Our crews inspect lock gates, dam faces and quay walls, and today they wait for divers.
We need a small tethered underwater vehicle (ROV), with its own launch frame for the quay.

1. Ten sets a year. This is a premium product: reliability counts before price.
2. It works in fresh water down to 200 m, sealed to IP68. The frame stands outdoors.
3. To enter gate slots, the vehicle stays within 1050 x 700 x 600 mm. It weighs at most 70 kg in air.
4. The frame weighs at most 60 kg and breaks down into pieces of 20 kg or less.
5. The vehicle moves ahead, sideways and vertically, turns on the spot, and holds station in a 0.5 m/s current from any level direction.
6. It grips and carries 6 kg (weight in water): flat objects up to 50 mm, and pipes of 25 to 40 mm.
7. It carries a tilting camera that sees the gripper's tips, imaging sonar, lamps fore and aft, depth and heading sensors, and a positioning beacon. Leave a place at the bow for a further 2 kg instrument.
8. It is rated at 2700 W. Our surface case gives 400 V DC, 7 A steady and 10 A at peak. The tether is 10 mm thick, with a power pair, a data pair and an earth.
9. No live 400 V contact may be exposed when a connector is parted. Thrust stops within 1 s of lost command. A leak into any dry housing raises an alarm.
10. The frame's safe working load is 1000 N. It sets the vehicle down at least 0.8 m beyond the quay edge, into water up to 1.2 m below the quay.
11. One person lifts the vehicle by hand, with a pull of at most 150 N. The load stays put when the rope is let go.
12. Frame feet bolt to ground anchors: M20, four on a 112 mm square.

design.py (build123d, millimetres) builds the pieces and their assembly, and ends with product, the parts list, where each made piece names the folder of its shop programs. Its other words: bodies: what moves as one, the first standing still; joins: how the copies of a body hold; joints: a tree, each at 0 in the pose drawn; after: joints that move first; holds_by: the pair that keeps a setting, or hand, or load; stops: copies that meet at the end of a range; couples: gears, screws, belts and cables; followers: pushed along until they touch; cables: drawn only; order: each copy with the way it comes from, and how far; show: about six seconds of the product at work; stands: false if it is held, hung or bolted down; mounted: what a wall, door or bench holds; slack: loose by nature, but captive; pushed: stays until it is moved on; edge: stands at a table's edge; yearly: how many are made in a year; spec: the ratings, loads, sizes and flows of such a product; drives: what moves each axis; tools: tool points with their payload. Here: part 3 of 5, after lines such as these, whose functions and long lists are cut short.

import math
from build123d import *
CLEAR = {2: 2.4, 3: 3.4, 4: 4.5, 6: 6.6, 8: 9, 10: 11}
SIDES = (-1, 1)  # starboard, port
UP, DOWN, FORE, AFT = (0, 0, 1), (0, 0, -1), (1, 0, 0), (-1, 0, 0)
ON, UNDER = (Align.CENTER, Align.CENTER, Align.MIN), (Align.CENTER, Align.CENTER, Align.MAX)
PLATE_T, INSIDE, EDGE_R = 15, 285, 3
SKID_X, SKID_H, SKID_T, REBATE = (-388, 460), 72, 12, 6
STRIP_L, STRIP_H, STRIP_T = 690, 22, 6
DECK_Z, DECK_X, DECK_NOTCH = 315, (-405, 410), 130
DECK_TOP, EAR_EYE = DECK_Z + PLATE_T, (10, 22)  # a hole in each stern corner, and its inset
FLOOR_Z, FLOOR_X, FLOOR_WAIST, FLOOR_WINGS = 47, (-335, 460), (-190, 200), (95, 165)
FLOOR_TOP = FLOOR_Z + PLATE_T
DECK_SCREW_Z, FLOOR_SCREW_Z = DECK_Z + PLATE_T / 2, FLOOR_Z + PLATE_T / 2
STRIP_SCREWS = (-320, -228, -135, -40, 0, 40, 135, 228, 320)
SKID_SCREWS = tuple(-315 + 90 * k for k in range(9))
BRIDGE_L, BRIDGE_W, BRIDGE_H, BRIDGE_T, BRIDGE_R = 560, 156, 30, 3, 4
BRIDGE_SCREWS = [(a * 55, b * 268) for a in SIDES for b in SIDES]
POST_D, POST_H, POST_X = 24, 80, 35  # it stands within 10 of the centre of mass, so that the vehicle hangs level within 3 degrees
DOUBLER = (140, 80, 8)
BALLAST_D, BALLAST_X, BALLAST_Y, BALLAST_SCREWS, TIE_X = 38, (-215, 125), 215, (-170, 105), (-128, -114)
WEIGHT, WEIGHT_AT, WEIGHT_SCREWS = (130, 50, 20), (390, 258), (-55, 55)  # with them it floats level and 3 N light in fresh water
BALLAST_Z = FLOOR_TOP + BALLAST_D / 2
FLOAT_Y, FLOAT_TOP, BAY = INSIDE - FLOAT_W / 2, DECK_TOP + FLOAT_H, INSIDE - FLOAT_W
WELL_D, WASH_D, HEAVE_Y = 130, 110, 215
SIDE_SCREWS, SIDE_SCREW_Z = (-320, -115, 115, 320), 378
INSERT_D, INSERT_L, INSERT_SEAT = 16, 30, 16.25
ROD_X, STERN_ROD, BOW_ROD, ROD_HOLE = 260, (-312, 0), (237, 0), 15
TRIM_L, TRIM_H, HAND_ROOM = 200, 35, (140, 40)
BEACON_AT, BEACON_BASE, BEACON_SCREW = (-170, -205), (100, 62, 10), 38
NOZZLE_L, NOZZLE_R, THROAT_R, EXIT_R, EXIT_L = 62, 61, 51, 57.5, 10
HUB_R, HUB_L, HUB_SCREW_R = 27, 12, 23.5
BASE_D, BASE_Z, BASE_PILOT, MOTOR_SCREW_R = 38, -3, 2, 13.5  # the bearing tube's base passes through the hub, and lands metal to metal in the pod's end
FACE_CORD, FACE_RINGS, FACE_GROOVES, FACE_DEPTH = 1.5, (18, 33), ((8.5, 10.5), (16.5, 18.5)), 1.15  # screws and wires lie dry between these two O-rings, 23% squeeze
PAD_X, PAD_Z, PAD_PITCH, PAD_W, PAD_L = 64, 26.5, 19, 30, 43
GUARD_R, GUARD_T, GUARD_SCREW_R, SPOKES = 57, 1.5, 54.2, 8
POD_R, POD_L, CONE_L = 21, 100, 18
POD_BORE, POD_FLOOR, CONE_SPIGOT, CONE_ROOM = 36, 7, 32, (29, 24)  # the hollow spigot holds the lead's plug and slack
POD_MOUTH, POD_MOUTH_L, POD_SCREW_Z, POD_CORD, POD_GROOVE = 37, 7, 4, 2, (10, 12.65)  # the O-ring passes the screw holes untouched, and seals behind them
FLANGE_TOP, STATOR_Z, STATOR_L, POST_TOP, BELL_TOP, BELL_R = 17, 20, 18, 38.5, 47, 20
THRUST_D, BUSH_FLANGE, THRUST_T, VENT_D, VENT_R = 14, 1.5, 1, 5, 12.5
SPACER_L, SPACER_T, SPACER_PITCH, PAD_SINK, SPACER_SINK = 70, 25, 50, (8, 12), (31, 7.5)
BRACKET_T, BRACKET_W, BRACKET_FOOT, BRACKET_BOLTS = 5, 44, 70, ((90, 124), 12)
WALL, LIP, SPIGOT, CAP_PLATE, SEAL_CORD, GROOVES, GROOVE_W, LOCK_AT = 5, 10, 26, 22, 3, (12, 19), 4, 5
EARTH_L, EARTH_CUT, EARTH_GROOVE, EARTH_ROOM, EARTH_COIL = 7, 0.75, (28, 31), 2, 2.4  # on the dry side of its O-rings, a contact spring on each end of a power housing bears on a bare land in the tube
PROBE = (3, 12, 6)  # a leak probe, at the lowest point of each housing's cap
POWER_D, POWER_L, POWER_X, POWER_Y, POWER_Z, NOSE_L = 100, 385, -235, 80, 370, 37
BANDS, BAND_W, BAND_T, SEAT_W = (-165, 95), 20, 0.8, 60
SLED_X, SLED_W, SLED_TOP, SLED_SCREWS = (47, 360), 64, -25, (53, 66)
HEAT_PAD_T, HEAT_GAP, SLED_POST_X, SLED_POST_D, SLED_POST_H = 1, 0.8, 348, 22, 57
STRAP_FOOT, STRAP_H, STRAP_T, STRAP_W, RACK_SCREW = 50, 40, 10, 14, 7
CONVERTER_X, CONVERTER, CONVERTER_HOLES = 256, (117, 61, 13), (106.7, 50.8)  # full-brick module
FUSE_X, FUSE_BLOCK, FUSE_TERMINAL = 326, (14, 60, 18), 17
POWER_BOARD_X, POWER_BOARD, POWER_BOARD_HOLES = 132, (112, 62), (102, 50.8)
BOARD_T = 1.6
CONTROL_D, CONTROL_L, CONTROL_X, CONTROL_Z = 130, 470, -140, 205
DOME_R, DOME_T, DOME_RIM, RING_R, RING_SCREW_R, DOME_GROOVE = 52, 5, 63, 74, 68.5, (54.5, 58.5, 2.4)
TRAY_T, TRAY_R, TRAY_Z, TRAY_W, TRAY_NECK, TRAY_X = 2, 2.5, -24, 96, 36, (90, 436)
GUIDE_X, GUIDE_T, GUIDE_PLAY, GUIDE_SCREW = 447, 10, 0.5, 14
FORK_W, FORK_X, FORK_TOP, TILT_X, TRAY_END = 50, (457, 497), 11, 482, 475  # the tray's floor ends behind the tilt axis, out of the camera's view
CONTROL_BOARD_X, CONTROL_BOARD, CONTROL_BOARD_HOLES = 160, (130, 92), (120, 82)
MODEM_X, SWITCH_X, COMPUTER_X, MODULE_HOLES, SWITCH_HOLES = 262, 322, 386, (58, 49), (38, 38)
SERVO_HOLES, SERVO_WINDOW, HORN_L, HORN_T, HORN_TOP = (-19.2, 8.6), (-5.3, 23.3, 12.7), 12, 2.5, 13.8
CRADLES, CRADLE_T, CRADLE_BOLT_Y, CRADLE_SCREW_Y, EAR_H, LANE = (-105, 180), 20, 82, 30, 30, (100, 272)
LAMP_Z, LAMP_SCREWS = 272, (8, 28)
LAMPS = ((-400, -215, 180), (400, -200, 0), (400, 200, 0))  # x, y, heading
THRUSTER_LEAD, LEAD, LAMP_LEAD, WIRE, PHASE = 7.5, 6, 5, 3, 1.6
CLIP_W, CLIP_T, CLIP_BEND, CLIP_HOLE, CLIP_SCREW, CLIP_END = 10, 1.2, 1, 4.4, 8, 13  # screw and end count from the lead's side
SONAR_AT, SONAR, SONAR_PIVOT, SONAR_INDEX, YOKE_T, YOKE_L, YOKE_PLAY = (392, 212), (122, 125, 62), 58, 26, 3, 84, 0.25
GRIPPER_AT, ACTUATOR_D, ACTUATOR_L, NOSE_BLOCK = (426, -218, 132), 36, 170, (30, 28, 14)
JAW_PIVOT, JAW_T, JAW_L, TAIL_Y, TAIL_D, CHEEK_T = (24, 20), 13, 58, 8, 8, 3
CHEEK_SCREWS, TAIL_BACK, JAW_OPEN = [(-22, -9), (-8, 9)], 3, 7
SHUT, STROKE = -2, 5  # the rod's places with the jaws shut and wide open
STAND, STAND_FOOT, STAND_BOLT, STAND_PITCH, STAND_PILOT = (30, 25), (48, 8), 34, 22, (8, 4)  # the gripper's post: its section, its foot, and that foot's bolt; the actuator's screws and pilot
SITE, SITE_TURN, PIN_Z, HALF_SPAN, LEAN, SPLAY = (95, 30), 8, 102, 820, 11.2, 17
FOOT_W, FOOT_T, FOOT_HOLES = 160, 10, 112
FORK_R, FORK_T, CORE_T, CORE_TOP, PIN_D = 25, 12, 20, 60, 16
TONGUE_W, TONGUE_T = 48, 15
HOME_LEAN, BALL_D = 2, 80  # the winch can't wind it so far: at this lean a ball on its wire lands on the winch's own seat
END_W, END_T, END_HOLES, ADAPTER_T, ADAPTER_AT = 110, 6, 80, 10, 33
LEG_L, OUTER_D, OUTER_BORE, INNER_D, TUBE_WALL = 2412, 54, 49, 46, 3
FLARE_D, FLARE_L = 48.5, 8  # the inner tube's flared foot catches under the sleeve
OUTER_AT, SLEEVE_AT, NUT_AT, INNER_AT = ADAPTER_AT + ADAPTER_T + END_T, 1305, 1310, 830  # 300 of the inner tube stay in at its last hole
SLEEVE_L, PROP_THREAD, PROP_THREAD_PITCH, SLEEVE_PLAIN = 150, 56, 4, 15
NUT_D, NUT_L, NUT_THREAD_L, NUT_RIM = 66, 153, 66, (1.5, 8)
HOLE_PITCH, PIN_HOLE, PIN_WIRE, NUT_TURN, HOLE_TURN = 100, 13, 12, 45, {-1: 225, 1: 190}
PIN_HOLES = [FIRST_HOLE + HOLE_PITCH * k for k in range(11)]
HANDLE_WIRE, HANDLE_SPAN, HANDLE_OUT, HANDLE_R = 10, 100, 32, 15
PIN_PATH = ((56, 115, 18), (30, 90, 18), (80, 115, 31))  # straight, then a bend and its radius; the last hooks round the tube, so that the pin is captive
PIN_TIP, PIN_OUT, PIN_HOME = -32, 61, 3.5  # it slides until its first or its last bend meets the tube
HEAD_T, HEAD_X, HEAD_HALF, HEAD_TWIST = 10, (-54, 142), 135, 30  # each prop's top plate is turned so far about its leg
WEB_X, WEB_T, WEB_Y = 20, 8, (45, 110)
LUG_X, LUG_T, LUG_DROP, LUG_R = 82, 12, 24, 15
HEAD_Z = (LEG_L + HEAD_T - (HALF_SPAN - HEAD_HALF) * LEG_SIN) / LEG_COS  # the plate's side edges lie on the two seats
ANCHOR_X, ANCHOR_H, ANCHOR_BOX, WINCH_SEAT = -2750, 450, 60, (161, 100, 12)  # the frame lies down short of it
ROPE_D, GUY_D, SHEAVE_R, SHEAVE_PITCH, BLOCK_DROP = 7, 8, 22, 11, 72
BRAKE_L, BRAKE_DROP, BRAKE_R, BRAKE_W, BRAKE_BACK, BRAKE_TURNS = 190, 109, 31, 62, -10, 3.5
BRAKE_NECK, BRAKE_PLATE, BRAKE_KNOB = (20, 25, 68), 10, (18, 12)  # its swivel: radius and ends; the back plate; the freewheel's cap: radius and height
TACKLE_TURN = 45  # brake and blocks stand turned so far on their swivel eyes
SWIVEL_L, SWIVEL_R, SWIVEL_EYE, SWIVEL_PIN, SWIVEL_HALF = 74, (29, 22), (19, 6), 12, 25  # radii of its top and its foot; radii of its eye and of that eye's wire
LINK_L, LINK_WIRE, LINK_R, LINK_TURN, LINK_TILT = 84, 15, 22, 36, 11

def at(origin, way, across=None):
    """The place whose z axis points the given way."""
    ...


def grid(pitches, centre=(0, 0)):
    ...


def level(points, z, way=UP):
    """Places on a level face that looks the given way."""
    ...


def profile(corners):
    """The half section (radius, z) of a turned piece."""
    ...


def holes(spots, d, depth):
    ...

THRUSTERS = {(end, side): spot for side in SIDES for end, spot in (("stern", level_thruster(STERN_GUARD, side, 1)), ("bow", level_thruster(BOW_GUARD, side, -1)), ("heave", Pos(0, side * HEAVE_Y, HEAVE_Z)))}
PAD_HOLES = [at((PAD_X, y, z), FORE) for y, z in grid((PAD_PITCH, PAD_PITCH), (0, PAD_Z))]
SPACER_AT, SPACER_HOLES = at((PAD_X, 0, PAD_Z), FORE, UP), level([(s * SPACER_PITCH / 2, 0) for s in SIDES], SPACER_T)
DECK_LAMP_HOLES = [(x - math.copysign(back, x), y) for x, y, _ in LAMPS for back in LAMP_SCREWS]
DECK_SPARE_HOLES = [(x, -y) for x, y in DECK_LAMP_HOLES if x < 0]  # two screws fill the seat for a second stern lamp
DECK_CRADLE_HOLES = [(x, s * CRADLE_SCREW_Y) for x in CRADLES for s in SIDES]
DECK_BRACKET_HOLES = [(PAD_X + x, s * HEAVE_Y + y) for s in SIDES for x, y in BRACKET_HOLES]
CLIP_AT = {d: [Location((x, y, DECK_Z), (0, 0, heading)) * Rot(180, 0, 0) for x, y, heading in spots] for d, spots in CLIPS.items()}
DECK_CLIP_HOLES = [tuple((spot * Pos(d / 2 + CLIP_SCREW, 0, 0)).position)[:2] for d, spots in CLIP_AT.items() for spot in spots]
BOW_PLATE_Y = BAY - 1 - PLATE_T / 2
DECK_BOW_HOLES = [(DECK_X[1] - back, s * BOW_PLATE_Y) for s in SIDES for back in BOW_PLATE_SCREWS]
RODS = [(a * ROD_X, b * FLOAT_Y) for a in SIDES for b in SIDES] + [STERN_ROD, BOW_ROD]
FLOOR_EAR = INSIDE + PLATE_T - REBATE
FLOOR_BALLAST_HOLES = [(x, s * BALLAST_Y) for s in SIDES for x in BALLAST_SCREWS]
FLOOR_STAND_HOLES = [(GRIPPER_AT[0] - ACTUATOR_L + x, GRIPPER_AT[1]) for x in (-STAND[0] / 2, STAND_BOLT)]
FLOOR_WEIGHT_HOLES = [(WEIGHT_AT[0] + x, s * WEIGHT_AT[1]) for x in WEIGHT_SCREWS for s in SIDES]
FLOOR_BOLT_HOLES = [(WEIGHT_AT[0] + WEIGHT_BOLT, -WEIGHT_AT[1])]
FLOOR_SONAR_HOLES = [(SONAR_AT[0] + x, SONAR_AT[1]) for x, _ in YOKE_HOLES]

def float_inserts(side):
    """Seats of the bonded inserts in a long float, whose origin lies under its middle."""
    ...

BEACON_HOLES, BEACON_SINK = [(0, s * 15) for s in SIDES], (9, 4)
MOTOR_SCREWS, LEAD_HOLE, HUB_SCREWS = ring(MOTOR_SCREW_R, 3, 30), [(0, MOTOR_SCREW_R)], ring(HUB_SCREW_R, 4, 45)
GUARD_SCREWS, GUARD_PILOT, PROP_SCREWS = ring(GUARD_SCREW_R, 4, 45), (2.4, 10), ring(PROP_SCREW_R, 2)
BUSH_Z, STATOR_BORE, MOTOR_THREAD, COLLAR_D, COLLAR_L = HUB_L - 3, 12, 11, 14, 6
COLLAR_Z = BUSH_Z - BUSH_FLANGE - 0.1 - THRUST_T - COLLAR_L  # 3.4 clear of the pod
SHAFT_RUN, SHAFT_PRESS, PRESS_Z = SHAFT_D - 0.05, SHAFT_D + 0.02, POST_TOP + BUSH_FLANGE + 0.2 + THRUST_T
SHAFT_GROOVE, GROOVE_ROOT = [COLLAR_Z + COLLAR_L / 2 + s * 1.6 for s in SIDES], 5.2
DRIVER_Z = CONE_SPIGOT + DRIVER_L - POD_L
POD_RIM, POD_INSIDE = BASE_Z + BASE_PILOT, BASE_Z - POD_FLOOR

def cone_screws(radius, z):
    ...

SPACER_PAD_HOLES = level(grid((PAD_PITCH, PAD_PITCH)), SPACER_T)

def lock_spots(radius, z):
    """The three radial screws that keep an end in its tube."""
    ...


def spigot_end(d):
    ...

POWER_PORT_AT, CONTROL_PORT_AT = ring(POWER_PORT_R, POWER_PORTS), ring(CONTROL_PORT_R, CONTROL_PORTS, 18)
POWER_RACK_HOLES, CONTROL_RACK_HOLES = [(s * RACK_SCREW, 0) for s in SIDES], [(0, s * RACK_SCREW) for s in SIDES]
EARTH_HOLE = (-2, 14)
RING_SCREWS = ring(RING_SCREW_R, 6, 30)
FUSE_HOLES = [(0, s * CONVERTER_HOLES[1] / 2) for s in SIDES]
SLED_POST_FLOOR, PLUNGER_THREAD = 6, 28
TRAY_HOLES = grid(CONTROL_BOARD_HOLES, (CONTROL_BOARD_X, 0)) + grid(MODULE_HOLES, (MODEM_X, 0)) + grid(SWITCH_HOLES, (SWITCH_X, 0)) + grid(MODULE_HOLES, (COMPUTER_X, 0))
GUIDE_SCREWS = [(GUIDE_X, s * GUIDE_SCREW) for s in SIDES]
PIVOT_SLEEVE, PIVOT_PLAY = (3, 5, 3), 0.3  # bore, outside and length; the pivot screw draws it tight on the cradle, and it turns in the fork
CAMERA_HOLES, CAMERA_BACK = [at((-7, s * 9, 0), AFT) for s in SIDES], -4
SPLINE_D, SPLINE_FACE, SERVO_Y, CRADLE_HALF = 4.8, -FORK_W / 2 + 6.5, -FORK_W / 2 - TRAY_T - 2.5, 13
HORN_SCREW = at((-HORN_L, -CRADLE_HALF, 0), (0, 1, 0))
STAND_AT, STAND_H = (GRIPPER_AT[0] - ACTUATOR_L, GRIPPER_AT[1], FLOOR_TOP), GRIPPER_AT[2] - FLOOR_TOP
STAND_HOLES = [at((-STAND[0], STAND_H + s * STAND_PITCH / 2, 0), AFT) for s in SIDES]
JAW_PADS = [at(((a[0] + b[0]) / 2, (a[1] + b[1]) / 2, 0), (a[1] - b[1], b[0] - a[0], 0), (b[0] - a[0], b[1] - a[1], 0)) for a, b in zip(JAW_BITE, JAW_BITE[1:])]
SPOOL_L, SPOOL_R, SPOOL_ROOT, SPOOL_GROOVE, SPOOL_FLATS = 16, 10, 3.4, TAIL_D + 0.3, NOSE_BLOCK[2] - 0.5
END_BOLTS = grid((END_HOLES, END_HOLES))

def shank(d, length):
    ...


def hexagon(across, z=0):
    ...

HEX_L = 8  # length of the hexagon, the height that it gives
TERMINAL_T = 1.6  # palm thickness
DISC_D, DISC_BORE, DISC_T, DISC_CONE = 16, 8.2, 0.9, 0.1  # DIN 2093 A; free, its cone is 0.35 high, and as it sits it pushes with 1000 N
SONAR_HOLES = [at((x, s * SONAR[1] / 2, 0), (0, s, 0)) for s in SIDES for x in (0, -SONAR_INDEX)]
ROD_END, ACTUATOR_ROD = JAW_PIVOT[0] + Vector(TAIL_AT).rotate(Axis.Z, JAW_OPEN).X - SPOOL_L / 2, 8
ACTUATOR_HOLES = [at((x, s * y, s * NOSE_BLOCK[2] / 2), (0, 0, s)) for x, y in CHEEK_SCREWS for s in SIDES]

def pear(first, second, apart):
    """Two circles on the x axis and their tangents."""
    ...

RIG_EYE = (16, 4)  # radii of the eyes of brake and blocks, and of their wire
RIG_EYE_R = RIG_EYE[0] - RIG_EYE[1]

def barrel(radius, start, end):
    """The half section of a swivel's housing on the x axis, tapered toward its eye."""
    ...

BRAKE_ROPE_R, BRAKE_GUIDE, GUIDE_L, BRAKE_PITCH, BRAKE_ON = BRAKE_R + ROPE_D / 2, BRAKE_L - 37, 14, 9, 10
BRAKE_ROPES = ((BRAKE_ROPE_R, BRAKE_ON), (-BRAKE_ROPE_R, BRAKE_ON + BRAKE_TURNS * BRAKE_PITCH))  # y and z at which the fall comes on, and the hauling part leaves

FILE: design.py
def make_rope_brake():
    """Its eyes bear at the origin and at x = BRAKE_L. The drum turns about z when the rope is hauled; when it is lowered the drum stands, and the turns brake it."""
    neck, end = BRAKE_NECK[2] - 10, BRAKE_GUIDE + GUIDE_L / 2
    with BuildPart() as brake:
        with Locations(Location((RIG_EYE_R, 0, 0), (-TACKLE_TURN, 0, 0)), (BRAKE_L - RIG_EYE_R, 0, 0)):
            Torus(*RIG_EYE)
        revolve(barrel(*BRAKE_NECK), Axis.X)
        with BuildSketch(Plane.XY.offset(BRAKE_BACK)):
            with Locations((neck, 0)):
                add(pear(12, BRAKE_R + 5, BRAKE_DROP - neck))
            with Locations((end, 0)):
                Rectangle(end - BRAKE_DROP, 2 * BRAKE_R, align=(Align.MAX, Align.CENTER))
        extrude(amount=-BRAKE_PLATE)
        with Locations((BRAKE_DROP, 0, BRAKE_BACK)):
            Cylinder(BRAKE_R, BRAKE_W, align=ON)
            Cylinder(BRAKE_KNOB[0], BRAKE_W + BRAKE_KNOB[1], align=ON)
            with Locations((0, 0, BRAKE_W)):
                Cylinder(BRAKE_R + 5, 3, align=UNDER)
        with BuildSketch(Plane.YZ.offset(BRAKE_GUIDE)):  # rope guide, with a jammer that holds the hauling part when it is let go
            with Locations((0, BRAKE_BACK + BRAKE_W / 2 - 1)):
                RectangleRounded(2 * BRAKE_ROPE_R + 18, BRAKE_W + 2, 12)
            with Locations(*BRAKE_ROPES):
                Circle(ROPE_D / 2 + 2, mode=Mode.SUBTRACT)
        extrude(amount=GUIDE_L / 2, both=True)
        extrude(Pos(end - 12, 0) * hexagon(17, BRAKE_BACK - BRAKE_PLATE), -8)  # head of the guide's bolt
    return brake.part


EYE_BASE, EYE_Z, EYE_R, EYE_WIRE = 12, 38, 13, 10


def make_lift_swivel():
    with BuildPart() as base:
        extrude(hexagon(24), EYE_BASE)
        shank(10, 17)
        holes([Pos(0, 0, EYE_BASE)], 12.1, 8)
    return base.part


def make_lift_eye():
    with BuildPart() as eye:
        with Locations((0, 0, EYE_BASE - 8)):
            Cylinder(6, 8.2, align=ON)
        with Locations((0, 0, EYE_BASE + 0.2)):
            Cylinder(11, 9, align=ON)
        with Locations(Location((0, 0, EYE_Z), (90, 0, 0))):
            Torus(EYE_R + EYE_WIRE / 2, EYE_WIRE / 2)
    return eye.part


# A builder's telescopic prop: two tubes with their end plates, a threaded sleeve, a nut with two handles and a G-pin

def make_end_plate():
    with BuildPart() as plate:
        with BuildSketch():
            RectangleRounded(END_W, END_W, 4)
        extrude(amount=END_T)
        holes(level(END_BOLTS, END_T), CLEAR[10], END_T)
        holes([Pos(0, 0, END_T)], 32, END_T)  # lets the zinc drain
    return plate.part


OUTER_L, INNER_L = SLEEVE_AT - OUTER_AT, LEG_L - END_T - INNER_AT


def make_outer_tube():
    with BuildPart() as tube:
        Cylinder(OUTER_D / 2, OUTER_L, align=ON)
        holes([Pos(0, 0, OUTER_L)], OUTER_BORE, OUTER_L)
    return tube.part


def make_inner_tube():
    skin = [(FLARE_D / 2, 0), (INNER_D / 2, FLARE_L), (INNER_D / 2, INNER_L)]
    with BuildPart() as tube:
        revolve(profile(skin + [(r - TUBE_WALL, z) for r, z in skin[::-1]]), Axis.Z)
        holes([at((INNER_D / 2, 0, z), FORE) for z in PIN_HOLES], PIN_HOLE, INNER_D)
    return tube.part


SLEEVE_BORE, THREAD_ROOT = INNER_D + 1, PROP_THREAD - 1.25 * PROP_THREAD_PITCH


def make_prop_sleeve():  # M56 x 4
    bore, major, root = SLEEVE_BORE / 2, PROP_THREAD / 2, THREAD_ROOT / 2
    with BuildPart() as sleeve:
        revolve(profile([(bore, 0), (OUTER_D / 2, 0), (OUTER_D / 2, SLEEVE_PLAIN - 8), (root, SLEEVE_PLAIN - 8), (root, SLEEVE_PLAIN), (major, SLEEVE_PLAIN),
                         (major, SLEEVE_L - 1.5), (major - 1.5, SLEEVE_L), (bore, SLEEVE_L)]), Axis.Z)
    return sleeve.part


NUT_BORE, NUT_RUN = PROP_THREAD + 1, SLEEVE_AT + SLEEVE_L + 3 - NUT_AT  # it bridges one hole before it runs off the sleeve


def make_prop_nut():
    r, rim, run = NUT_D / 2, NUT_D / 2 + NUT_RIM[0], NUT_RIM[1]
    with BuildPart() as nut:
        revolve(profile([(PROP_THREAD / 2, 0), (rim, 0, 1), (rim, run / 2), (r, run), (r, NUT_L - run), (rim, NUT_L - run / 2), (rim, NUT_L, 1),
                         (NUT_BORE / 2, NUT_L), (NUT_BORE / 2, NUT_THREAD_L), (PROP_THREAD / 2, NUT_THREAD_L)]), Axis.Z)
    return nut.part


def make_nut_handle():
    with BuildPart() as handle:
        with BuildLine(Plane.XZ):
            FilletPolyline((0, 0), (HANDLE_OUT, 0), (HANDLE_OUT, HANDLE_SPAN), (0, HANDLE_SPAN), radius=HANDLE_R)
        with BuildSketch(Plane.YZ):
            Circle(HANDLE_WIRE / 2)
        sweep()
    return handle.part


def make_prop_pin():
    with BuildPart() as pin:
        with BuildLine():
            end, way = Vector(PIN_TIP, 0), Vector(1, 0)
            for straight, turn, radius in PIN_PATH:
                arc = JernArc(Line(end, end + way * straight) @ 1, way, radius, turn)
                end, way = arc @ 1, arc % 1
        with BuildSketch(Plane.YZ.offset(PIN_TIP)):
            Circle(PIN_WIRE / 2)
        sweep()
    return pin.part


WINCH_ROPE = 5
WINCH_T = 3  # frame thickness
WINCH_WIDE = 80  # drum with 14 mm of room for its rope clamp, between the side plates
WINCH_CORE = 36  # drum core diameter
WINCH_FLANGE = 86  # drum flange diameter
WINCH_AXIS_Z = 51.0  # drum's axis over the base
WINCH_PX = 35.2  # crank shaft from the drum's axis, along x
WINCH_PZ = 93.2  # crank shaft over the base
WINCH_GEAR = 41.2  # gear wheel's radius
WINCH_CRANK = 150  # crank radius
WINCH_RATIO = -3  # turns of the crank for one of the drum
WINCH_WHEEL = 47  # ratchet wheel diameter
WINCH_HUB = 26  # frame to crank: ratchet, or ratchet and brake discs
WINCH_BASE = 122  # length of the base along x
WINCH_HX = 102  # bolt holes, apart along x
WINCH_HY = 56  # bolt holes, apart along y
WINCH_HOLE = 9  # bolt hole


def make_winch_frame():
    side = WINCH_WIDE / 2 + 1  # inner face of a side plate
    with BuildPart() as frame:
        with Locations((0, 0, WINCH_T / 2)):
            Box(WINCH_BASE, 2 * side + 2 * WINCH_T, WINCH_T)
        with GridLocations(WINCH_HX, WINCH_HY, 2, 2):
            Hole(WINCH_HOLE / 2)
        for y in (-side, side + WINCH_T):
            with BuildSketch(Plane.XZ.offset(-y)):
                with Locations((0, 8)):
                    Rectangle(WINCH_BASE, 16)
                with Locations((0, WINCH_AXIS_Z)):
                    Circle(0.3 * WINCH_FLANGE)
                with Locations((WINCH_PX, WINCH_PZ)):
                    Circle(18)
                make_hull()
                with Locations((0, WINCH_AXIS_Z), (WINCH_PX, WINCH_PZ)):
                    Circle(8.2, mode=Mode.SUBTRACT)  # bearings of the drum and of the crank
                with Locations((0, WINCH_AXIS_Z - math.hypot((WINCH_CORE + WINCH_ROPE) / 2 + 1, WINCH_ROPE + 9))):
                    Circle(WINCH_ROPE / 2 + 7.5, mode=Mode.SUBTRACT)  # way to the rope clamp's screws
            extrude(amount=WINCH_T)
        away = (WINCH_WHEEL / 2 + 7) / math.hypot(WINCH_PX, WINCH_PZ - WINCH_AXIS_Z)
        px, pz = WINCH_PX * (1 - away), WINCH_PZ - (WINCH_PZ - WINCH_AXIS_Z) * away
        with Locations(Location((px, side + WINCH_T + 4.5, pz), (90, 0, 0))):
            Cylinder(6, 9)
        with Locations(Location((px, side + WINCH_T + 5, pz), (0, 40, 0))):
            with Locations((12, 0, 0)):
                Box(24, 6, 6)
    return frame.part

def make_winch_drum():
    face, out = WINCH_WIDE / 2 - 14, (WINCH_CORE + WINCH_ROPE) / 2 + 1  # outside of the flange with the rope clamp; the rope's place on it
    with BuildPart() as drum:
        with Locations(Location((0, 0, WINCH_AXIS_Z), (90, 0, 0))):
            Cylinder(8, WINCH_WIDE + 2 * WINCH_T + 8)
        with Locations(Location((0, -7, WINCH_AXIS_Z), (90, 0, 0))):
            Cylinder(WINCH_CORE / 2, WINCH_WIDE - 14)
        with Locations(Location((0, face - 1.5, WINCH_AXIS_Z), (90, 0, 0)), Location((0, 1.5 - WINCH_WIDE / 2, WINCH_AXIS_Z), (90, 0, 0))):
            Cylinder(WINCH_FLANGE / 2, 3)
        with Locations((out, face + WINCH_ROPE / 2 + 1, WINCH_AXIS_Z + WINCH_ROPE + 9)):
            Box(WINCH_ROPE + 14, WINCH_ROPE + 2, 12)  # clamp on the rope's end
        with Locations((out, face + WINCH_ROPE / 2, WINCH_AXIS_Z + WINCH_ROPE + 9)):
            Cylinder(WINCH_ROPE / 2, 12, mode=Mode.SUBTRACT)
        with Locations(*[Location((out + s * (WINCH_ROPE / 2 + 3.5), face + WINCH_ROPE + 3, WINCH_AXIS_Z + WINCH_ROPE + 9), (90, 0, 0)) for s in (-1, 1)]):
            Cylinder(3, 2.5)  # its screws
        with Locations(Location((out, face, WINCH_AXIS_Z), (90, 0, 0))):
            Cylinder(WINCH_ROPE / 2 + 0.8, 8, mode=Mode.SUBTRACT)  # the rope's end comes out here
        with Locations(Location((0, -WINCH_WIDE / 2 - WINCH_T - 8, WINCH_AXIS_Z), (90, 0, 0))):
            Cylinder(WINCH_GEAR, 10)
    return drum.part


def make_winch_crank():
    face = WINCH_WIDE / 2 + 1 + WINCH_T
    with BuildPart() as crank:
        with Locations(Location((WINCH_PX + WINCH_CRANK, face + WINCH_HUB + 63, WINCH_PZ), (90, 0, 0))):
            Cylinder(14, 110)
        fillet(crank.edges().group_by(Axis.Y)[-1], 5)
        with Locations(Location((WINCH_PX, (WINCH_HUB - 13) / 2, WINCH_PZ), (90, 0, 0))):
            Cylinder(8, 2 * face + WINCH_HUB + 13)
        with BuildSketch(Plane.XZ.offset(-face - 8)):
            with Locations((WINCH_PX, WINCH_PZ)):
                Circle(WINCH_WHEEL / 2 - 4)
                with PolarLocations(WINCH_WHEEL / 2 - 4, 12):
                    RegularPolygon(4, 3)  # ratchet teeth
        extrude(amount=6)
        with Locations(Location((WINCH_PX, face + (WINCH_HUB + 2) / 2, WINCH_PZ), (90, 0, 0))):
            Cylinder(0.36 * WINCH_WHEEL, WINCH_HUB - 2)  # hub, or brake discs
        with BuildSketch(Plane.XZ.offset(-face - WINCH_HUB - 8)):
            with Locations((WINCH_PX + WINCH_CRANK / 2, WINCH_PZ)):
                SlotCenterToCenter(WINCH_CRANK, 28)
        extrude(amount=8)
    return crank.part


def make_winch_cover():
    face = -WINCH_WIDE / 2 - 1 - WINCH_T
    with BuildPart() as cover:
        for grow, deep, mode in ((5, 18, Mode.ADD), (3, 16, Mode.SUBTRACT)):
            with BuildSketch(Plane.XZ.offset(-face)):
                with Locations((0, WINCH_AXIS_Z)):
                    Circle(WINCH_GEAR + grow)
                with Locations((WINCH_PX, WINCH_PZ)):
                    Circle(12 + grow)
                make_hull()
            extrude(amount=deep, mode=mode)
    return cover.part


def make_wire_stop():  # two halves, screwed together on the winch's wire against the ferrule of its eye
    with BuildPart() as ball:
        Sphere(BALL_D / 2)
        holes([Pos(0, 0, BALL_D / 2)], WINCH_ROPE, BALL_D)
    return ball.part


# ---------------------------------------------------------------- where each copy stands, and how it gets there

WASHER_T, PENNY_T, WAVE_T = 1.6, 1.5, 0.5
places, bodies, joins, joints, drives = {}, {"ground": []}, [], [], []


def fit(piece, *spots, body="vehicle"):
    """Stands copies of a piece at these places, and gives their names."""
    first = len(places.setdefault(piece, []))
    places[piece] += spots
    names = [f"{piece}-{first + k + 1}" for k in range(len(spots))]
    bodies.setdefault(body, []).extend(names)
    return names


def on(spot, x=0, y=0, z=0):
    return (spot * Pos(x, y, z)).position


def towards(spot, way=UP):
    return (spot * Pos(*way)).position - spot.position


def put(copies, way, travel):
    return {"put": copies, "from": [round(v, 6) for v in way], "travel": travel}


def screwed(piece, spots, travel, body="vehicle"):
    """Steps for screws, nuts and plugs, each of which comes in along its own axis."""
    ways = {}
    for name, spot in zip(fit(piece, *spots, body=body), spots):
        ways.setdefault(tuple(round(v, 6) for v in towards(spot)), []).append(name)
    return [put(names, way, travel) for way, names in ways.items()]


def washered(piece, spots, travel, washer="Frame washer", t=WASHER_T, washer_travel=5):
    """Steps for screws and nuts that each bear on a washer or a seal."""
    return screwed(washer, spots, washer_travel) + screwed(piece, [spot * Pos(0, 0, t) for spot in spots], travel)


def built(name, steps, way, travel):
    """A group that is built aside, then put in."""
    return [{"group": name, "steps": steps}, put([f"@{name}"], way, travel)]


def join(how, first, *others):
    joins.extend([first, other, how] for other in others)


def hinge(name, on, spot, moves=None, **more):
    joints.append({"name": name, "type": "hinge", "on": on, "moves": moves or name, "at": tuple(spot.position), "axis": tuple(towards(spot)), **more})


def named(side):
    return "port" if side > 0 else "starboard"


def thruster(end, side):
    """A flooded outrunner on its bearing tube, in a nozzle, with its speed controller in the dry pod."""
    spot, tag = THRUSTERS[end, side], f"{named(side)} {end}"
    out, body = towards(spot), f"{tag} propeller"
    tube, stator = fit("Bearing tube", spot), fit("Thruster stator", spot)
    top_bush, low_bush = fit("Thruster bush", spot * Pos(0, 0, POST_TOP), spot * at((0, 0, BUSH_Z), DOWN))
    rotor, shaft = fit("Thruster rotor", spot, body=body), fit("Thruster shaft", spot, body=body)
    collar, potting = spot * Pos(0, 0, COLLAR_Z), fit("Lead potting", spot * Pos(*LEAD_HOLE[0], 0))
    nozzle, hub = fit("Nozzle", spot), [spot * s for s in level(HUB_SCREWS, HUB_L)]
    inserts = screwed("Pad insert", [spot * s for s in PAD_HOLES], 12) + screwed("Hub insert", hub, 10)
    pod = [put(fit("Driver pod", spot), out, 10), *[put(fit(piece, spot * Pos(0, 0, BASE_Z - FACE_DEPTH + FACE_CORD / 2)), out, 10) for piece in ("Inner face ring", "Outer face ring")]]
    cone = [put(fit("Nose cone", spot * Pos(0, 0, -POD_L)), out, 10), put(fit("Pod O-ring", spot * Pos(0, 0, sum(POD_GROOVE) / 2 - POD_L)), out, 30),
            *screwed("Penetrator", [spot * at((0, 0, -POD_L - CONE_L), DOWN)], 15)]  # the lead goes through its gland before it gets its inner plug
    ahead, astern = fit("Thrust washer", spot * Pos(0, 0, PRESS_Z - THRUST_T), collar * Pos(0, 0, COLLAR_L), body=body)
    held = fit("Shaft collar", collar, body=body)
    join("press", tube[0], top_bush, low_bush)
    join("glue", tube[0], *stator, *potting)
    join("press", *nozzle, *[name for step in inserts for name in step["put"]])  # hot
    join("press", *shaft, *rotor)
    join("glue", *rotor, ahead)
    join("glue", *held, astern)
    hinge(body, "vehicle", spot * Pos(0, 0, STATOR_Z))
    drives.append({"joint": body, "by": stator + rotor, "rated": 0.9, "peak": 1.3, "speed": 21000})
    motor = [put(tube, out, 50), put([low_bush], -out, 20), put(stator, out, 25), {"put": potting, "in_place": "poured"}, put([top_bush], out, 10),
             *built(f"{tag} rotor", [put(rotor, out, 30), put(shaft, out, 50), put([ahead], -out, 45)], out, 50),
             put([astern], -out, 15), put(held, -out, 15), *screwed("Collar screw", [collar * at((GROOVE_ROOT / 2 + 4, 0, COLLAR_L / 2), FORE)], 20, body)]
    hand = "Right propeller" if side * (-1 if end == "bow" else 1) < 0 else "Left propeller"
    return [put(nozzle, out, 70), *inserts, *built(f"{tag} motor", motor, out, 70), *screwed("Hub screw", [s * Pos(0, 0, FLANGE_TOP - HUB_L) for s in hub], 60),
            *built(f"{tag} pod", pod, -out, 20), *screwed("Motor screw", [spot * s for s in level(MOTOR_SCREWS, POD_INSIDE, DOWN)], POD_L + 20),
            put(fit("Speed controller", spot * Pos(0, 0, DRIVER_Z)), -out, POD_L),  # both its ends are plugged in at the pod's mouth
            *built(f"{tag} cone", cone, -out, CONE_SPIGOT + 5), *screwed("Pod screw", [spot * s for s in cone_screws(POD_R, -POD_L)], 10),
            put(fit(hand, spot, body=body), out, 45), *screwed("Propeller screw", [spot * s for s in level(PROP_SCREWS, BELL_TOP + 4)], 22, body),
            put(fit("Guard", spot * Pos(0, 0, NOZZLE_L)), out, 10), *screwed("Guard screw", [spot * s for s in level(GUARD_SCREWS, NOZZLE_L + GUARD_T)], 12)]


def sealed_end(piece, spot, o_ring):
    """An end of a housing with its two O-rings, and in a power housing its earth spring."""
    rings = fit(o_ring, *[spot * Pos(0, 0, LIP + z + GROOVE_W / 2) for z in GROOVES])
    rings += fit("Earth spring", spot * Pos(0, 0, LIP + sum(EARTH_GROOVE) / 2)) if o_ring == "Power O-ring" else []
    return [put(fit(piece, spot), towards(spot), 45), *[put([name], towards(spot), 30) for name in rings]]


def probe_spot(d):
    return Pos(spigot_end(d) + PROBE[0] / 2, 0, WALL + 1 + PROBE[2] / 2 - d / 2)


def leak_probe(origin, d, cap):
    """cap: the step that puts the cap on which it is stuck."""
    probe = fit("Leak probe", origin * probe_spot(d))
    join("glue", *cap["put"], *probe)
    return put(probe, FORE, 10)


def stacked(piece, centre, pitches, z, origin):
    """A board on four standoffs."""
    points = grid(pitches, (centre, 0))
    return [*screwed("Standoff", [origin * s for s in level(points, z)], 10), put(fit(piece, origin * Pos(centre, 0, z + HEX_L)), UP, 20),
            *screwed("Board screw", [origin * s for s in level(points, z + HEX_L + BOARD_T)], 10)]


POWER_USE = {"tether": 0, "heave": 1, "bow": 2, "stern": 3, "link": -3, "supply": -2, "relief": -1}  # a power cap's ports, counted outboard from the top
POWER_OUTLETS = ("stern", "bow", "heave")


def power_port(side, use):
    """The place of a port on the wet face of a power cap."""
    return at((POWER_X, side * POWER_Y, POWER_Z), FORE, UP) * level(POWER_PORT_AT, 0, DOWN)[-side * POWER_USE[use]]


def power_housing(side):
    origin, tag = Pos(POWER_X, side * POWER_Y, POWER_Z), f"{named(side)} power"
    axis, post = origin * at((0, 0, 0), FORE, UP), origin * Pos(SLED_POST_X, 0, SLED_TOP)
    sled, pad = fit("Heat sled", origin), fit("Heat pad", origin)
    converter = fit("Converter", origin * Pos(CONVERTER_X, 0, SLED_TOP))
    bleed = fit("Bleed resistor", origin * Pos(CONVERTER_X + CONVERTER[0] / 2 - 6, 0, SLED_TOP + CONVERTER[2]))
    join("glue", *sled, *pad)
    join("glue", *converter, *bleed)
    cap = sealed_end("Power cap", axis, "Power O-ring")
    rack = [*cap, leak_probe(origin, POWER_D, cap[0]),
            *screwed("Tether socket" if side > 0 else "Blank plug", [power_port(side, "tether")], 15), *screwed("Relief valve", [power_port(side, "relief")], 15),
            *screwed("Supply socket" if side > 0 else "Supply inlet", [power_port(side, "supply")], 15),
            *screwed("Link socket", [power_port(side, "link")], 15), *screwed("Lead socket", [power_port(side, use) for use in POWER_OUTLETS], 15),
            put(fit("Earth lug", axis * Pos(*EARTH_HOLE, CAP_PLATE)), FORE, 20), *washered("Earth screw", [axis * Pos(*EARTH_HOLE, CAP_PLATE + TERMINAL_T)], 20, "Earth washer", WAVE_T),
            put(fit("Rack strap", origin * Pos(CAP_PLATE, 0, SLED_TOP)), FORE, 20), *screwed("Rack screw", [axis * s for s in level(POWER_RACK_HOLES, CAP_PLATE + STRAP_T)], 25),
            put(sled, DOWN, 10), *screwed("Rack screw", [origin * s for s in level([(x, 0) for x in SLED_SCREWS], SLED_TOP + STRAP_T)], 25), put(pad, DOWN, 20),
            put(converter, UP, 20), put(bleed, UP, 20),
            *screwed("Converter screw", [origin * s for s in level(grid(CONVERTER_HOLES, (CONVERTER_X, 0)), SLED_TOP + CONVERTER[2])], 25),
            put(fit("Fuse block", origin * Pos(FUSE_X, 0, SLED_TOP)), UP, 20), *screwed("Board screw", [origin * Pos(FUSE_X, 0, 0) * s for s in level(FUSE_HOLES, SLED_TOP + 2)], 25),
            *stacked("Power board", POWER_BOARD_X, POWER_BOARD_HOLES, SLED_TOP, origin),
            put(fit("Sled post", post), UP, 20), *screwed("Short screw", [post * Pos(0, 0, SLED_POST_FLOOR)], SLED_POST_H + 15),
            *screwed("Spring plunger", [origin * Pos(SLED_POST_X, 0, POWER_D / 2 - WALL)], 30)]
    tube = fit("Power tube", axis * Pos(0, 0, LIP))
    nose = sealed_end("Power nose", axis * Pos(0, 0, POWER_L + 2 * LIP) * Rot(180, 0, 0), "Power O-ring")
    steps = [*rack, put(tube, FORE, POWER_L), *built(f"{tag} nose", nose, FORE, 40),
             *screwed("Housing screw", [axis * s for z in (LIP + LOCK_AT, LIP + POWER_L - LOCK_AT) for s in lock_spots(POWER_D / 2, z)], 12)]
    bands = fit("Band", *[at((x, side * POWER_Y, POWER_Z), FORE, UP) for x in BANDS])
    join("clamp", tube[0], *bands)
    join("clamp", "Deck-1", *bands)
    return [*built(f"{tag} housing", steps, UP, 120), {"put": bands, "in_place": "threaded"}]


CONTROL_AT = Pos(CONTROL_X, 0, CONTROL_Z)
TILT_AT, SERVO_AT = CONTROL_AT * Pos(TILT_X, 0, 0), CONTROL_AT * at((TILT_X, SERVO_Y, 0), (0, 1, 0), FORE)
CONTROL_USE = ("starboard link", "starboard lamp", "stern lamp", "beacon", "gripper", "relief", "sonar", "depth", "port lamp", "port link")
CONTROL_LINKS = [f"{named(s)} link" for s in SIDES]
CONTROL_OUTLETS = [use for use in CONTROL_USE if use not in ("relief", "depth", *CONTROL_LINKS)]


def control_port(use):
    """The place of a port on the wet face of the control cap."""
    return CONTROL_AT * at((0, 0, 0), FORE, UP) * level(CONTROL_PORT_AT, 0, DOWN)[CONTROL_USE.index(use)]


def control_housing():
    axis = CONTROL_AT * at((0, 0, 0), FORE, UP)
    cradle, output = fit("Camera cradle", TILT_AT, body="camera"), fit("Servo output", SERVO_AT, body="camera")
    case, pivot = fit("Servo case", SERVO_AT), TILT_AT * at((0, FORK_W / 2 - PIVOT_PLAY, 0), (0, 1, 0))
    camera = [put(cradle, FORE, 10), put(fit("Camera", TILT_AT, body="camera"), FORE, 15), *screwed("Camera screw", [TILT_AT * s for s in CAMERA_HOLES], 10, "camera")]
    cap = sealed_end("Control cap", axis, "Control O-ring")
    rack = [*cap, leak_probe(CONTROL_AT, CONTROL_D, cap[0]), *screwed("Relief valve", [control_port("relief")], 15), *screwed("Depth sensor", [control_port("depth")], 15),
            *screwed("Link socket", [control_port(use) for use in CONTROL_LINKS], 15), *screwed("Lead socket", [control_port(use) for use in CONTROL_OUTLETS], 15),
            put(fit("Tray", CONTROL_AT), FORE, 20), *screwed("Housing screw", [axis * s for s in level(CONTROL_RACK_HOLES, CAP_PLATE + TRAY_T)], 20),
            *stacked("Control board", CONTROL_BOARD_X, CONTROL_BOARD_HOLES, TRAY_Z + TRAY_T, CONTROL_AT),
            *stacked("Modem", MODEM_X, MODULE_HOLES, TRAY_Z + TRAY_T, CONTROL_AT), *stacked("Computer", COMPUTER_X, MODULE_HOLES, TRAY_Z + TRAY_T, CONTROL_AT),
            *stacked("Ethernet switch", SWITCH_X, SWITCH_HOLES, TRAY_Z + TRAY_T, CONTROL_AT), *screwed("Board nut", [CONTROL_AT * s for s in level(TRAY_HOLES, TRAY_Z, DOWN)], 10),
            put(fit("Tray ring", CONTROL_AT * at((GUIDE_X - GUIDE_T / 2, 0, 0), FORE, (0, 1, 0))), DOWN, 85), *screwed("Guard screw", [CONTROL_AT * s for s in level(GUIDE_SCREWS, TRAY_Z + TRAY_T)], 12),
            *built("camera", camera, UP, 30), *screwed("Pivot sleeve", [pivot], 6, "camera"), *screwed("Guard screw", [pivot * Pos(0, 0, PIVOT_SLEEVE[2])], 12, "camera"),
            put(case + output, (0, -1, 0), 20), *screwed("Camera screw", [SERVO_AT * s for s in level([(x, 0) for x in SERVO_HOLES], 0, DOWN)], 22),
            *screwed("Camera screw", [TILT_AT * HORN_SCREW], 50, "camera")]
    hinge("camera tilt", "vehicle", TILT_AT * at((0, 0, 0), (0, 1, 0)), "camera", range=[-60, 60])
    drives.append({"joint": "camera tilt", "by": case + output, "rated": 0.06, "peak": 0.18, "speed": 300})
    face = axis * Pos(0, 0, CONTROL_L + 2 * LIP)
    front = [*sealed_end("Dome flange", face * Rot(180, 0, 0), "Control O-ring"), put(fit("Dome O-ring", face * Pos(0, 0, SEAL_CORD / 2 - DOME_GROOVE[2])), FORE, 10),
             put(fit("Dome", face), FORE, 10), put(fit("Dome ring", face), FORE, 60), *screwed("Dome screw", [face * s for s in level(RING_SCREWS, LIP)], 25)]
    return [*rack, put(fit("Control tube", axis * Pos(0, 0, LIP)), FORE, CONTROL_L + 20), *built("dome", front, FORE, 60),
            *screwed("Housing screw", [axis * s for z in (LIP + LOCK_AT, LIP + CONTROL_L - LOCK_AT) for s in lock_spots(CONTROL_D / 2, z)], 12)]


def across(x, y, z):
    """The place of a routed piece that stands across the vehicle."""
    return at((x - CRADLE_T / 2, y, z), FORE, (0, 1, 0))


LAMP_AT = [Location((x, y, LAMP_Z), (0, 0, heading)) for x, y, heading in LAMPS]
EYE_SEAT = Pos(POST_X, 0, DECK_Z + POST_H)


def upper_works():
    bridge, doubler = fit("Lift bridge", Pos(0, 0, DECK_Z)), fit("Bridge doubler", Pos(0, 0, DECK_Z - BRIDGE_T - DOUBLER[2]))
    join("weld", *bridge, *doubler)  # TIG fillets
    steps = [put(fit("Deck", Pos(0, 0, DECK_Z)), UP, 20), put(fit("Lamp", *LAMP_AT), DOWN, 20), *screwed("Lamp screw", level(DECK_LAMP_HOLES, DECK_TOP), 30),
             put(fit("Bow plate", *[at((DECK_X[1], s * BOW_PLATE_Y + PLATE_T / 2, DECK_TOP), (0, -1, 0), FORE) for s in SIDES]), UP, 20), *washered("Frame screw", level(DECK_BOW_HOLES, DECK_Z, DOWN), 40),
             *[put(fit(piece, *CLIP_AT[d]), DOWN, 15) for piece, d in (("Small clip", LAMP_LEAD), ("Large clip", THRUSTER_LEAD))],
             *screwed("Housing screw", level(DECK_CLIP_HOLES, DECK_Z - 2 * CLIP_T - 0.2, DOWN) + level(DECK_SPARE_HOLES, DECK_TOP), 15),
             *built("bridge", [put(bridge, DOWN, 20), put(doubler, DOWN, 30)], DOWN, 20),
             *screwed("Short screw", level(BRIDGE_SCREWS, DECK_Z - BRIDGE_T, DOWN), 20),
             put(fit("Lift post", Pos(POST_X, 0, DECK_Z)), UP, 20), *screwed("Flange bolt", level([(POST_X, 0)], DECK_Z - BRIDGE_T - DOUBLER[2], DOWN), 35),
             put(fit("Housing cradle", *[across(x, 0, CONTROL_Z) for x in CRADLES]), DOWN, 20), *washered("Frame screw", level(DECK_CRADLE_HOLES, DECK_TOP), 40),
             *built("control housing", control_housing(), DOWN, 150)]
    clamps = fit("Housing clamp", *[across(x, 0, CONTROL_Z) for x in CRADLES])
    join("clamp", "Control tube-1", *clamps)
    steps += [put(clamps, DOWN, 80), *screwed("Clamp bolt", level([(x, s * CRADLE_BOLT_Y) for x in CRADLES for s in SIDES], CONTROL_Z - 1 - EAR_H, DOWN), 55)]
    for (end, side), spot in THRUSTERS.items():
        parts, tag = thruster(end, side), f"{named(side)} {end} thruster"
        if end == "heave":
            parts += [put(fit("Thruster bracket", Pos(PAD_X, side * HEAVE_Y, DECK_TOP)), FORE, 10), *screwed("Bracket screw", [spot * s * Pos(0, 0, BRACKET_T) for s in PAD_HOLES], 20)]
            steps += built(tag, parts, UP, 130)
        else:
            spacer = spot * SPACER_AT
            seats = [spacer * s * Pos(0, 0, PLATE_T - SPACER_SINK[1]) for s in SPACER_HOLES]
            parts += [put(fit("Thruster spacer", spacer), UP, 10), *screwed("Pad screw", [spacer * s * Pos(0, 0, -PAD_SINK[1]) for s in SPACER_PAD_HOLES], 35)]
            steps += [*built(tag, parts, DOWN, 150), *screwed("Spacer washer", seats, 10),  # the springs take up what the deck shrinks in cold water
                      *washered("Spacer screw", [s * Pos(0, 0, PENNY_T) for s in seats], 40, "Spacer spring", DISC_T + DISC_CONE, 10)]
    return [*steps, *screwed("Frame screw", level(DECK_BRACKET_HOLES, DECK_TOP + BRACKET_T), 40), *washered("Bracket nut", level(DECK_BRACKET_HOLES, DECK_Z, DOWN), 18, washer_travel=18),
            *power_housing(-1), *power_housing(1)]


def plugs():
    """Every housing is shut, tested and fitted before its leads are plugged in; the beacon's follows with the beacon."""
    outlets = [power_port(s, use) for s in SIDES for use in POWER_OUTLETS] + [control_port(use) for use in CONTROL_OUTLETS if use != "beacon"]
    links = [power_port(s, "link") for s in SIDES] + [control_port(use) for use in CONTROL_LINKS]
    return [*screwed("Lead plug", outlets, 15), *screwed("Link plug", links, 15), *screwed("Supply plug", [power_port(1, "supply")], 22),
            *screwed("Supply coupler", [power_port(-1, "supply")], 22), *screwed("Tether plug", [power_port(1, "tether")], 22)]


GRIPPER, GRIP_FORCE, JAWS = Location(GRIPPER_AT, (90, 0, 0)), 1500, {-1: "lower jaw", 1: "upper jaw"}  # 170 N at each pad of the tips, 290 N in the V


def gripper():
    case, rod = fit("Gripper actuator", GRIPPER), fit("Gripper rod", GRIPPER, body="gripper rod")
    spool = GRIPPER * at((ROD_END, 0, 0), FORE, (0, 1, 0))
    joints.append({"name": "grip", "type": "slide", "on": "vehicle", "moves": "gripper rod", "at": GRIPPER_AT, "axis": FORE, "range": [SHUT, STROKE]})
    drives.append({"joint": "grip", "by": case + rod, "rated": GRIP_FORCE, "peak": 2000, "speed": 6, "brake": True})  # its screw locks itself
    steps = [put(case + rod, UP, 40), put(fit("Spool", spool, body="gripper rod"), FORE, 10), *screwed("Spool screw", [spool * Pos(0, 0, SPOOL_L)], 35, "gripper rod"),
             *[put(fit("Gripper cheek", GRIPPER * at((0, 0, s * NOSE_BLOCK[2] / 2), (0, 0, s), FORE)), (0, -s, 0), 10) for s in SIDES],
             *screwed("Housing screw", [GRIPPER * s * Pos(0, 0, CHEEK_T) for s in ACTUATOR_HOLES], 12)]
    for s in SIDES:
        pivot, jaw, half = GRIPPER * Pos(JAW_PIVOT[0], s * JAW_PIVOT[1], 0), JAWS[s], NOSE_BLOCK[2] / 2 + CHEEK_T
        hinge(jaw, "vehicle", pivot * at((0, 0, 0), (0, 0, s)), range=[-2.8 - JAW_OPEN, 31.5 - JAW_OPEN])
        spot = pivot * at((0, 0, 0), (0, 0, s), FORE) * Rot(0, 0, JAW_OPEN)
        finger, pads = fit("Jaw", spot, body=jaw), fit("Jaw pad", *[spot * pad for pad in JAW_PADS], body=jaw)
        join("glue", *finger, *pads)
        steps += [*built(jaw, [put(finger, UP, 10), put(pads, (0, 0, -s), 20)], (0, 0, s), 40),
                  *screwed("Jaw bolt", [pivot * Pos(0, 0, half)], 35), *screwed("Jaw nut", [pivot * at((0, 0, -half), DOWN)], 12)]
    return steps


SONAR_SPOT = Pos(*SONAR_AT, FLOOR_TOP + SONAR_PIVOT)


def lower_works():
    bars = fit("Ballast bar", *[Pos(0, s * BALLAST_Y, BALLAST_Z) for s in SIDES])
    ties = fit("Cable tie", *[at((x, s * BALLAST_Y, BALLAST_Z), FORE, UP) for x in TIE_X for s in SIDES])
    for bar, tie in zip(bars * len(TIE_X), ties):
        join("tie", bar, tie)
    post = at(STAND_AT, (0, -1, 0), FORE)
    return [put(fit("Floor", Pos(0, 0, FLOOR_Z)), UP, 20), put(bars, UP, 20), *washered("Frame screw", level(FLOOR_BALLAST_HOLES, FLOOR_Z, DOWN), 40), {"put": ties, "in_place": "tied"},
            put(fit("Trim weight", *[Pos(WEIGHT_AT[0], s * WEIGHT_AT[1], FLOOR_Z) for s in SIDES]), DOWN, 20), *screwed("Frame screw", level(FLOOR_WEIGHT_HOLES, FLOOR_Z - WEIGHT[2], DOWN), 40),
            *screwed("Clamp bolt", level(FLOOR_BOLT_HOLES, FLOOR_Z - WEIGHT[2], DOWN), 55), *washered("Bracket nut", level(FLOOR_BOLT_HOLES, FLOOR_TOP), 18, washer_travel=18),
            put(fit("Gripper post", post), UP, 20), *washered("Frame screw", level(FLOOR_STAND_HOLES, FLOOR_Z, DOWN), 40),
            *washered("Bracket nut", level(FLOOR_STAND_HOLES[1:], FLOOR_TOP + STAND_FOOT[1]), 18, washer_travel=18),
            *built("gripper", gripper(), FORE, 20), *screwed("Actuator screw", [post * hole for hole in STAND_HOLES], 45),
            put(fit("Sonar yoke", Pos(*SONAR_AT, FLOOR_TOP)), UP, 20), *screwed("Short screw", level(FLOOR_SONAR_HOLES, FLOOR_TOP + YOKE_T), 20),
            put(fit("Sonar", SONAR_SPOT), UP, 60), *screwed("Short screw", [SONAR_SPOT * s * Pos(0, 0, YOKE_T + YOKE_PLAY) for s in SONAR_HOLES], 18)]


def flank(side, y, points):
    """Places on a face that looks outboard."""
    return [at((x, side * y, z), (0, side, 0)) for x, z in points]


def side_frame(side):
    out = (0, side, 0)
    return [put(fit("Side plate", at((0, side * INSIDE, 0), out, (-side, 0, 0))), out, 20),
            put(fit("Rub strip", at((0, side * (INSIDE + PLATE_T), DECK_SCREW_Z), out, FORE)), out, 10),
            *screwed("Frame screw", flank(side, INSIDE + PLATE_T + STRIP_T, [(x, DECK_SCREW_Z) for x in STRIP_SCREWS]), 40)]


def skid(side):
    return [put(fit("Skid", at((0, side * FLOOR_EAR + (side > 0) * SKID_T, 0), (0, -1, 0), FORE)), (0, side, 0), 15),
            *screwed("Frame screw", flank(side, FLOOR_EAR + SKID_T, [(x, FLOOR_SCREW_Z) for x in SKID_SCREWS]), 40)]


BEACON = Location((*BEACON_AT, FLOAT_TOP + BEACON_BASE[2]))
SHORT_ROD, LONG_ROD = 110, 180


def floats():
    stacks = [(x, y) for x, y in RODS if x == ROD_X]
    plain = [p for p in RODS if p not in stacks]
    steps = screwed("Short rod", level(plain, DECK_Z + SHORT_ROD), 20) + screwed("Long rod", level(stacks, DECK_Z + LONG_ROD), 20)
    for s in SIDES:
        spot = Pos(0, s * FLOAT_Y, DECK_TOP)
        block, inserts = fit(f"{named(s).capitalize()} float", spot), screwed("Float insert", [spot * seat for seat in float_inserts(s)], INSERT_L + 2)
        join("glue", block[0], *[name for step in inserts for name in step["put"]])
        steps += [*built(f"{named(s)} float", [put(block, UP, 10), *inserts], UP, 190),
                  *washered("Float screw", flank(s, INSIDE + PLATE_T, [(x, SIDE_SCREW_Z) for x in SIDE_SCREWS]), 35, "Float washer", PENNY_T)]
    beacon = [put(fit("Beacon base", BEACON * Pos(0, 0, -BEACON_BASE[2])), UP, 10), put(fit("Beacon", BEACON), UP, 10),
              *screwed("Beacon screw", [BEACON * s for s in level(BEACON_HOLES, BEACON_SINK[1] - BEACON_BASE[2], DOWN)], 20)]
    return [*steps, put(fit("Stern float", Pos(0, 0, DECK_TOP)), UP, 120), put(fit("Bow float", Pos(0, 0, DECK_TOP)), UP, 120),
            *[put(fit("Trim block", *[at((x, y, FLOAT_TOP + k * TRIM_H), UP, (y, 0, 0)) for x, y in stacks]), UP, 75) for k in range(2)],
            *screwed("Float cap", level(plain, FLOAT_TOP) + level(stacks, FLOAT_TOP + 2 * TRIM_H), 20),
            *built("beacon", beacon, UP, 20), *washered("Float screw", [BEACON * Pos(s * BEACON_SCREW, 0, 0) for s in SIDES], 35, "Beacon washer"),
            *screwed("Lead plug", [control_port("beacon")], 15)]


QUAY = Location((*SITE, 0), (0, 0, SITE_TURN))
FRAME = QUAY * Location((0, 0, PIN_Z), (0, LEAN, 0))

ATHWART, SHIM_T = towards(QUAY, (0, 1, 0)), 2


def upright(y):
    """The place of a plate that stands in a foot, with its port face at y."""
    return QUAY * at((0, y, 0), (0, -1, 0), FORE)


def foot(side):
    y = side * HALF_SPAN
    plate, core = fit("Foot plate", QUAY * Pos(0, y, 0), body="ground"), fit("Foot core", upright(y + CORE_T / 2), body="ground")
    cheeks = fit("Foot cheek", upright(y - CORE_T / 2), upright(y + CORE_T / 2 + FORK_T), body="ground")
    join("weld", plate[0], *core, *cheeks)  # MAG fillets
    return built(f"{named(side)} foot", [put(plate, UP, 20), put(core, UP, 20), put(cheeks, UP, 20)], UP, 20)


def leg_top(side):
    return FRAME * Location((0, side * HALF_SPAN, 0), (side * SPLAY, 0, side * HEAD_TWIST)) * Pos(0, 0, LEG_L)


def prop(side):
    """A builder's prop, bolted on its hinge adapter and hinged into its foot."""
    pin, tag = FRAME * Pos(0, side * HALF_SPAN, 0), named(side)
    leg = pin * Rot(side * SPLAY, 0, 0)
    up, turned = towards(leg), leg * Rot(0, 0, HOLE_TURN[side])

    def part(piece, z, spot=leg):
        return fit(piece, spot * Pos(0, 0, z), body="frame")

    tongue, adapter = part("Tongue", 0, pin * Rot(0, 0, 90 + 90 * side)), part("Adapter plate", ADAPTER_AT)
    low, outer, sleeve = part("End plate", OUTER_AT - END_T), part("Outer tube", OUTER_AT), part("Prop sleeve", SLEEVE_AT)
    nut, inner, top = fit("Prop nut", leg * Pos(0, 0, NUT_AT), body=f"{tag} nut"), part("Inner tube", INNER_AT, turned), part("End plate", -END_T, leg_top(side))
    grips = [leg * Rot(0, 0, NUT_TURN + a) * Pos(NUT_D / 2, 0, NUT_AT + (NUT_L - HANDLE_SPAN) / 2) for a in (90, -90)]
    hole = turned * Location((-PIN_HOME, 0, NUT_AT + NUT_L + PIN_WIRE / 2), (90 - 90 * side, 0, 0))  # the pin goes in downhill, and rests on the nut
    handles, peg = fit("Nut handle", *grips, body=f"{tag} nut"), fit("Prop pin", hole, body=f"{tag} pin")
    joints.append({"name": f"{tag} nut", "type": "screw", "on": "frame", "moves": f"{tag} nut", "at": tuple(on(leg, z=NUT_AT)), "axis": tuple(up), "pitch": PROP_THREAD_PITCH,
                   "range": [0, 360 * NUT_RUN / PROP_THREAD_PITCH], "after": {f"{tag} pin": PIN_OUT}, "holds_by": sleeve + nut, "comes_out": True})  # the end plate keeps it on the prop
    joints.append({"name": f"{tag} pin", "type": "slide", "on": f"{tag} nut", "moves": f"{tag} pin", "at": tuple(hole.position), "axis": tuple(towards(hole, FORE)),
                   "range": [0, PIN_OUT], "holds_by": peg + nut})  # the leg's load pinches it on the nut; drawn out, it lies round the tube and rides on the nut
    for first, *others in (adapter + tongue, outer + low + sleeve, nut + handles, inner + top):
        join("weld", first, *others)  # MAG fillets
    steps = [put(outer + low + sleeve + nut + handles + inner + top + peg, up, 20), *built(f"{tag} adapter", [put(adapter, up, 20), put(tongue, -up, 20)], -up, 20),
             *screwed("Flange bolt", [leg * s for s in level(END_BOLTS, ADAPTER_AT, DOWN)], 35, "frame"),
             *[{"put": part("Flange nut", OUTER_AT, leg * Pos(x, y)), "path": [tuple(up * 18), tuple(towards(leg, (x, y, 0)))]} for x, y in END_BOLTS]]
    axle = QUAY * at((0, side * HALF_SPAN, PIN_Z), (0, side, 0))
    outside, inside = Pos(0, 0, CORE_T / 2 + FORK_T), at((0, 0, -CORE_T / 2 - FORK_T), DOWN)
    shims = fit("Hinge washer", axle * Pos(0, 0, TONGUE_T / 2 + 0.25), axle * Pos(0, 0, -TONGUE_T / 2 - 0.25 - SHIM_T), body="ground")
    return [*built(f"{tag} prop", steps, towards(FRAME), 90), put(shims, towards(FRAME, AFT), 50),
            *screwed("Hinge bolt", [axle * outside], 75, "ground"), *screwed("Hinge nut", [axle * inside], 30, "ground")]


def head():
    spot, up = FRAME * Pos(0, 0, HEAD_Z), towards(FRAME)
    plate, seats = fit("Head plate", spot, body="frame"), fit("Head seat", *map(leg_top, SIDES), body="frame")
    lug, web = [fit(piece, spot * at((x, y, 0), way, along), body="frame")
                for piece, x, y, way, along in (("Head lug", LUG_X, LUG_T / 2, (0, -1, 0), FORE), ("Head web", WEB_X - WEB_T / 2, 0, FORE, (0, 1, 0)))]
    join("weld", *plate, *lug, *web, *seats)  # MAG fillets
    join("weld", *web, *seats)
    return [*built("head", [put(plate, up, 20), put(lug + web, -up, 20), put(seats, -up, 20)], up, 80),
            *screwed("Head bolt", [leg_top(s) * hole for s in SIDES for hole in level(END_BOLTS, -END_T, DOWN)], 20, "frame")]


ANCHOR = QUAY * Pos(ANCHOR_X, 0, 0)
WINCH = ANCHOR * Location((0, 0, FOOT_T + ANCHOR_H + WINCH_SEAT[2]), (0, 0, 180))
DRUM, CRANK = WINCH * Pos(0, 0, WINCH_AXIS_Z), WINCH * Pos(WINCH_PX, 0, WINCH_PZ)


def guy_anchor():
    plate, post = fit("Foot plate", ANCHOR, body="ground"), fit("Anchor post", ANCHOR * Pos(0, 0, FOOT_T), body="ground")
    seat = fit("Winch seat", ANCHOR * Pos(0, 0, FOOT_T + ANCHOR_H), body="ground")
    join("weld", post[0], *plate, *seat)  # MAG fillets
    winch = [fit(f"Winch {part}", WINCH, body=body)[0] for part, body in (("frame", "ground"), ("cover", "ground"), ("drum", "guy drum"), ("crank", "guy crank"))]
    return [*built("guy anchor", [put(plate, UP, 20), put(post, UP, 20), put(seat, UP, 20)], UP, 20), put(winch, UP, 20),
            *screwed("Winch bolt", [WINCH * s for s in level(grid((WINCH_HX, WINCH_HY)), WINCH_T)], 15, "ground")]


PLAY, ABREAST = 0.1, 6.5  # the carabiners of guy and tackle lie side by side in the master link
TACKLE_SEAT, GUY_SEAT = 12.3, 12.8  # each bears so far beyond the middle of the link's wire, which crosses it aslant
SWIVEL = FRAME * Pos(LUG_X, 0, HEAD_Z - LUG_DROP - 0.15)
LINK = SWIVEL * Location((0, 0, LINK_WIRE / 2 + 3 * PLAY - SWIVEL_L), (0, LINK_TILT, -LINK_TURN)) * at((0, 0, -LINK_WIRE / 2), FORE, DOWN)
LINK_SIDE = ABREAST / math.cos(math.radians(LINK_TURN))
TACKLE_GRIP, GUY_GRIP = [on(LINK, LINK_L - LINK_R + math.sqrt((LINK_R + LINK_WIRE / 2) ** 2 - LINK_SIDE ** 2), s * LINK_SIDE) for s in SIDES]
EYE = (EYE_SEAT * Pos(0, 0, EYE_Z)).position
FALL = (EYE - TACKLE_GRIP).normalized()
EDGEWAYS = FALL.cross(ATHWART).normalized()
FLATWAYS = FALL.cross(EDGEWAYS)
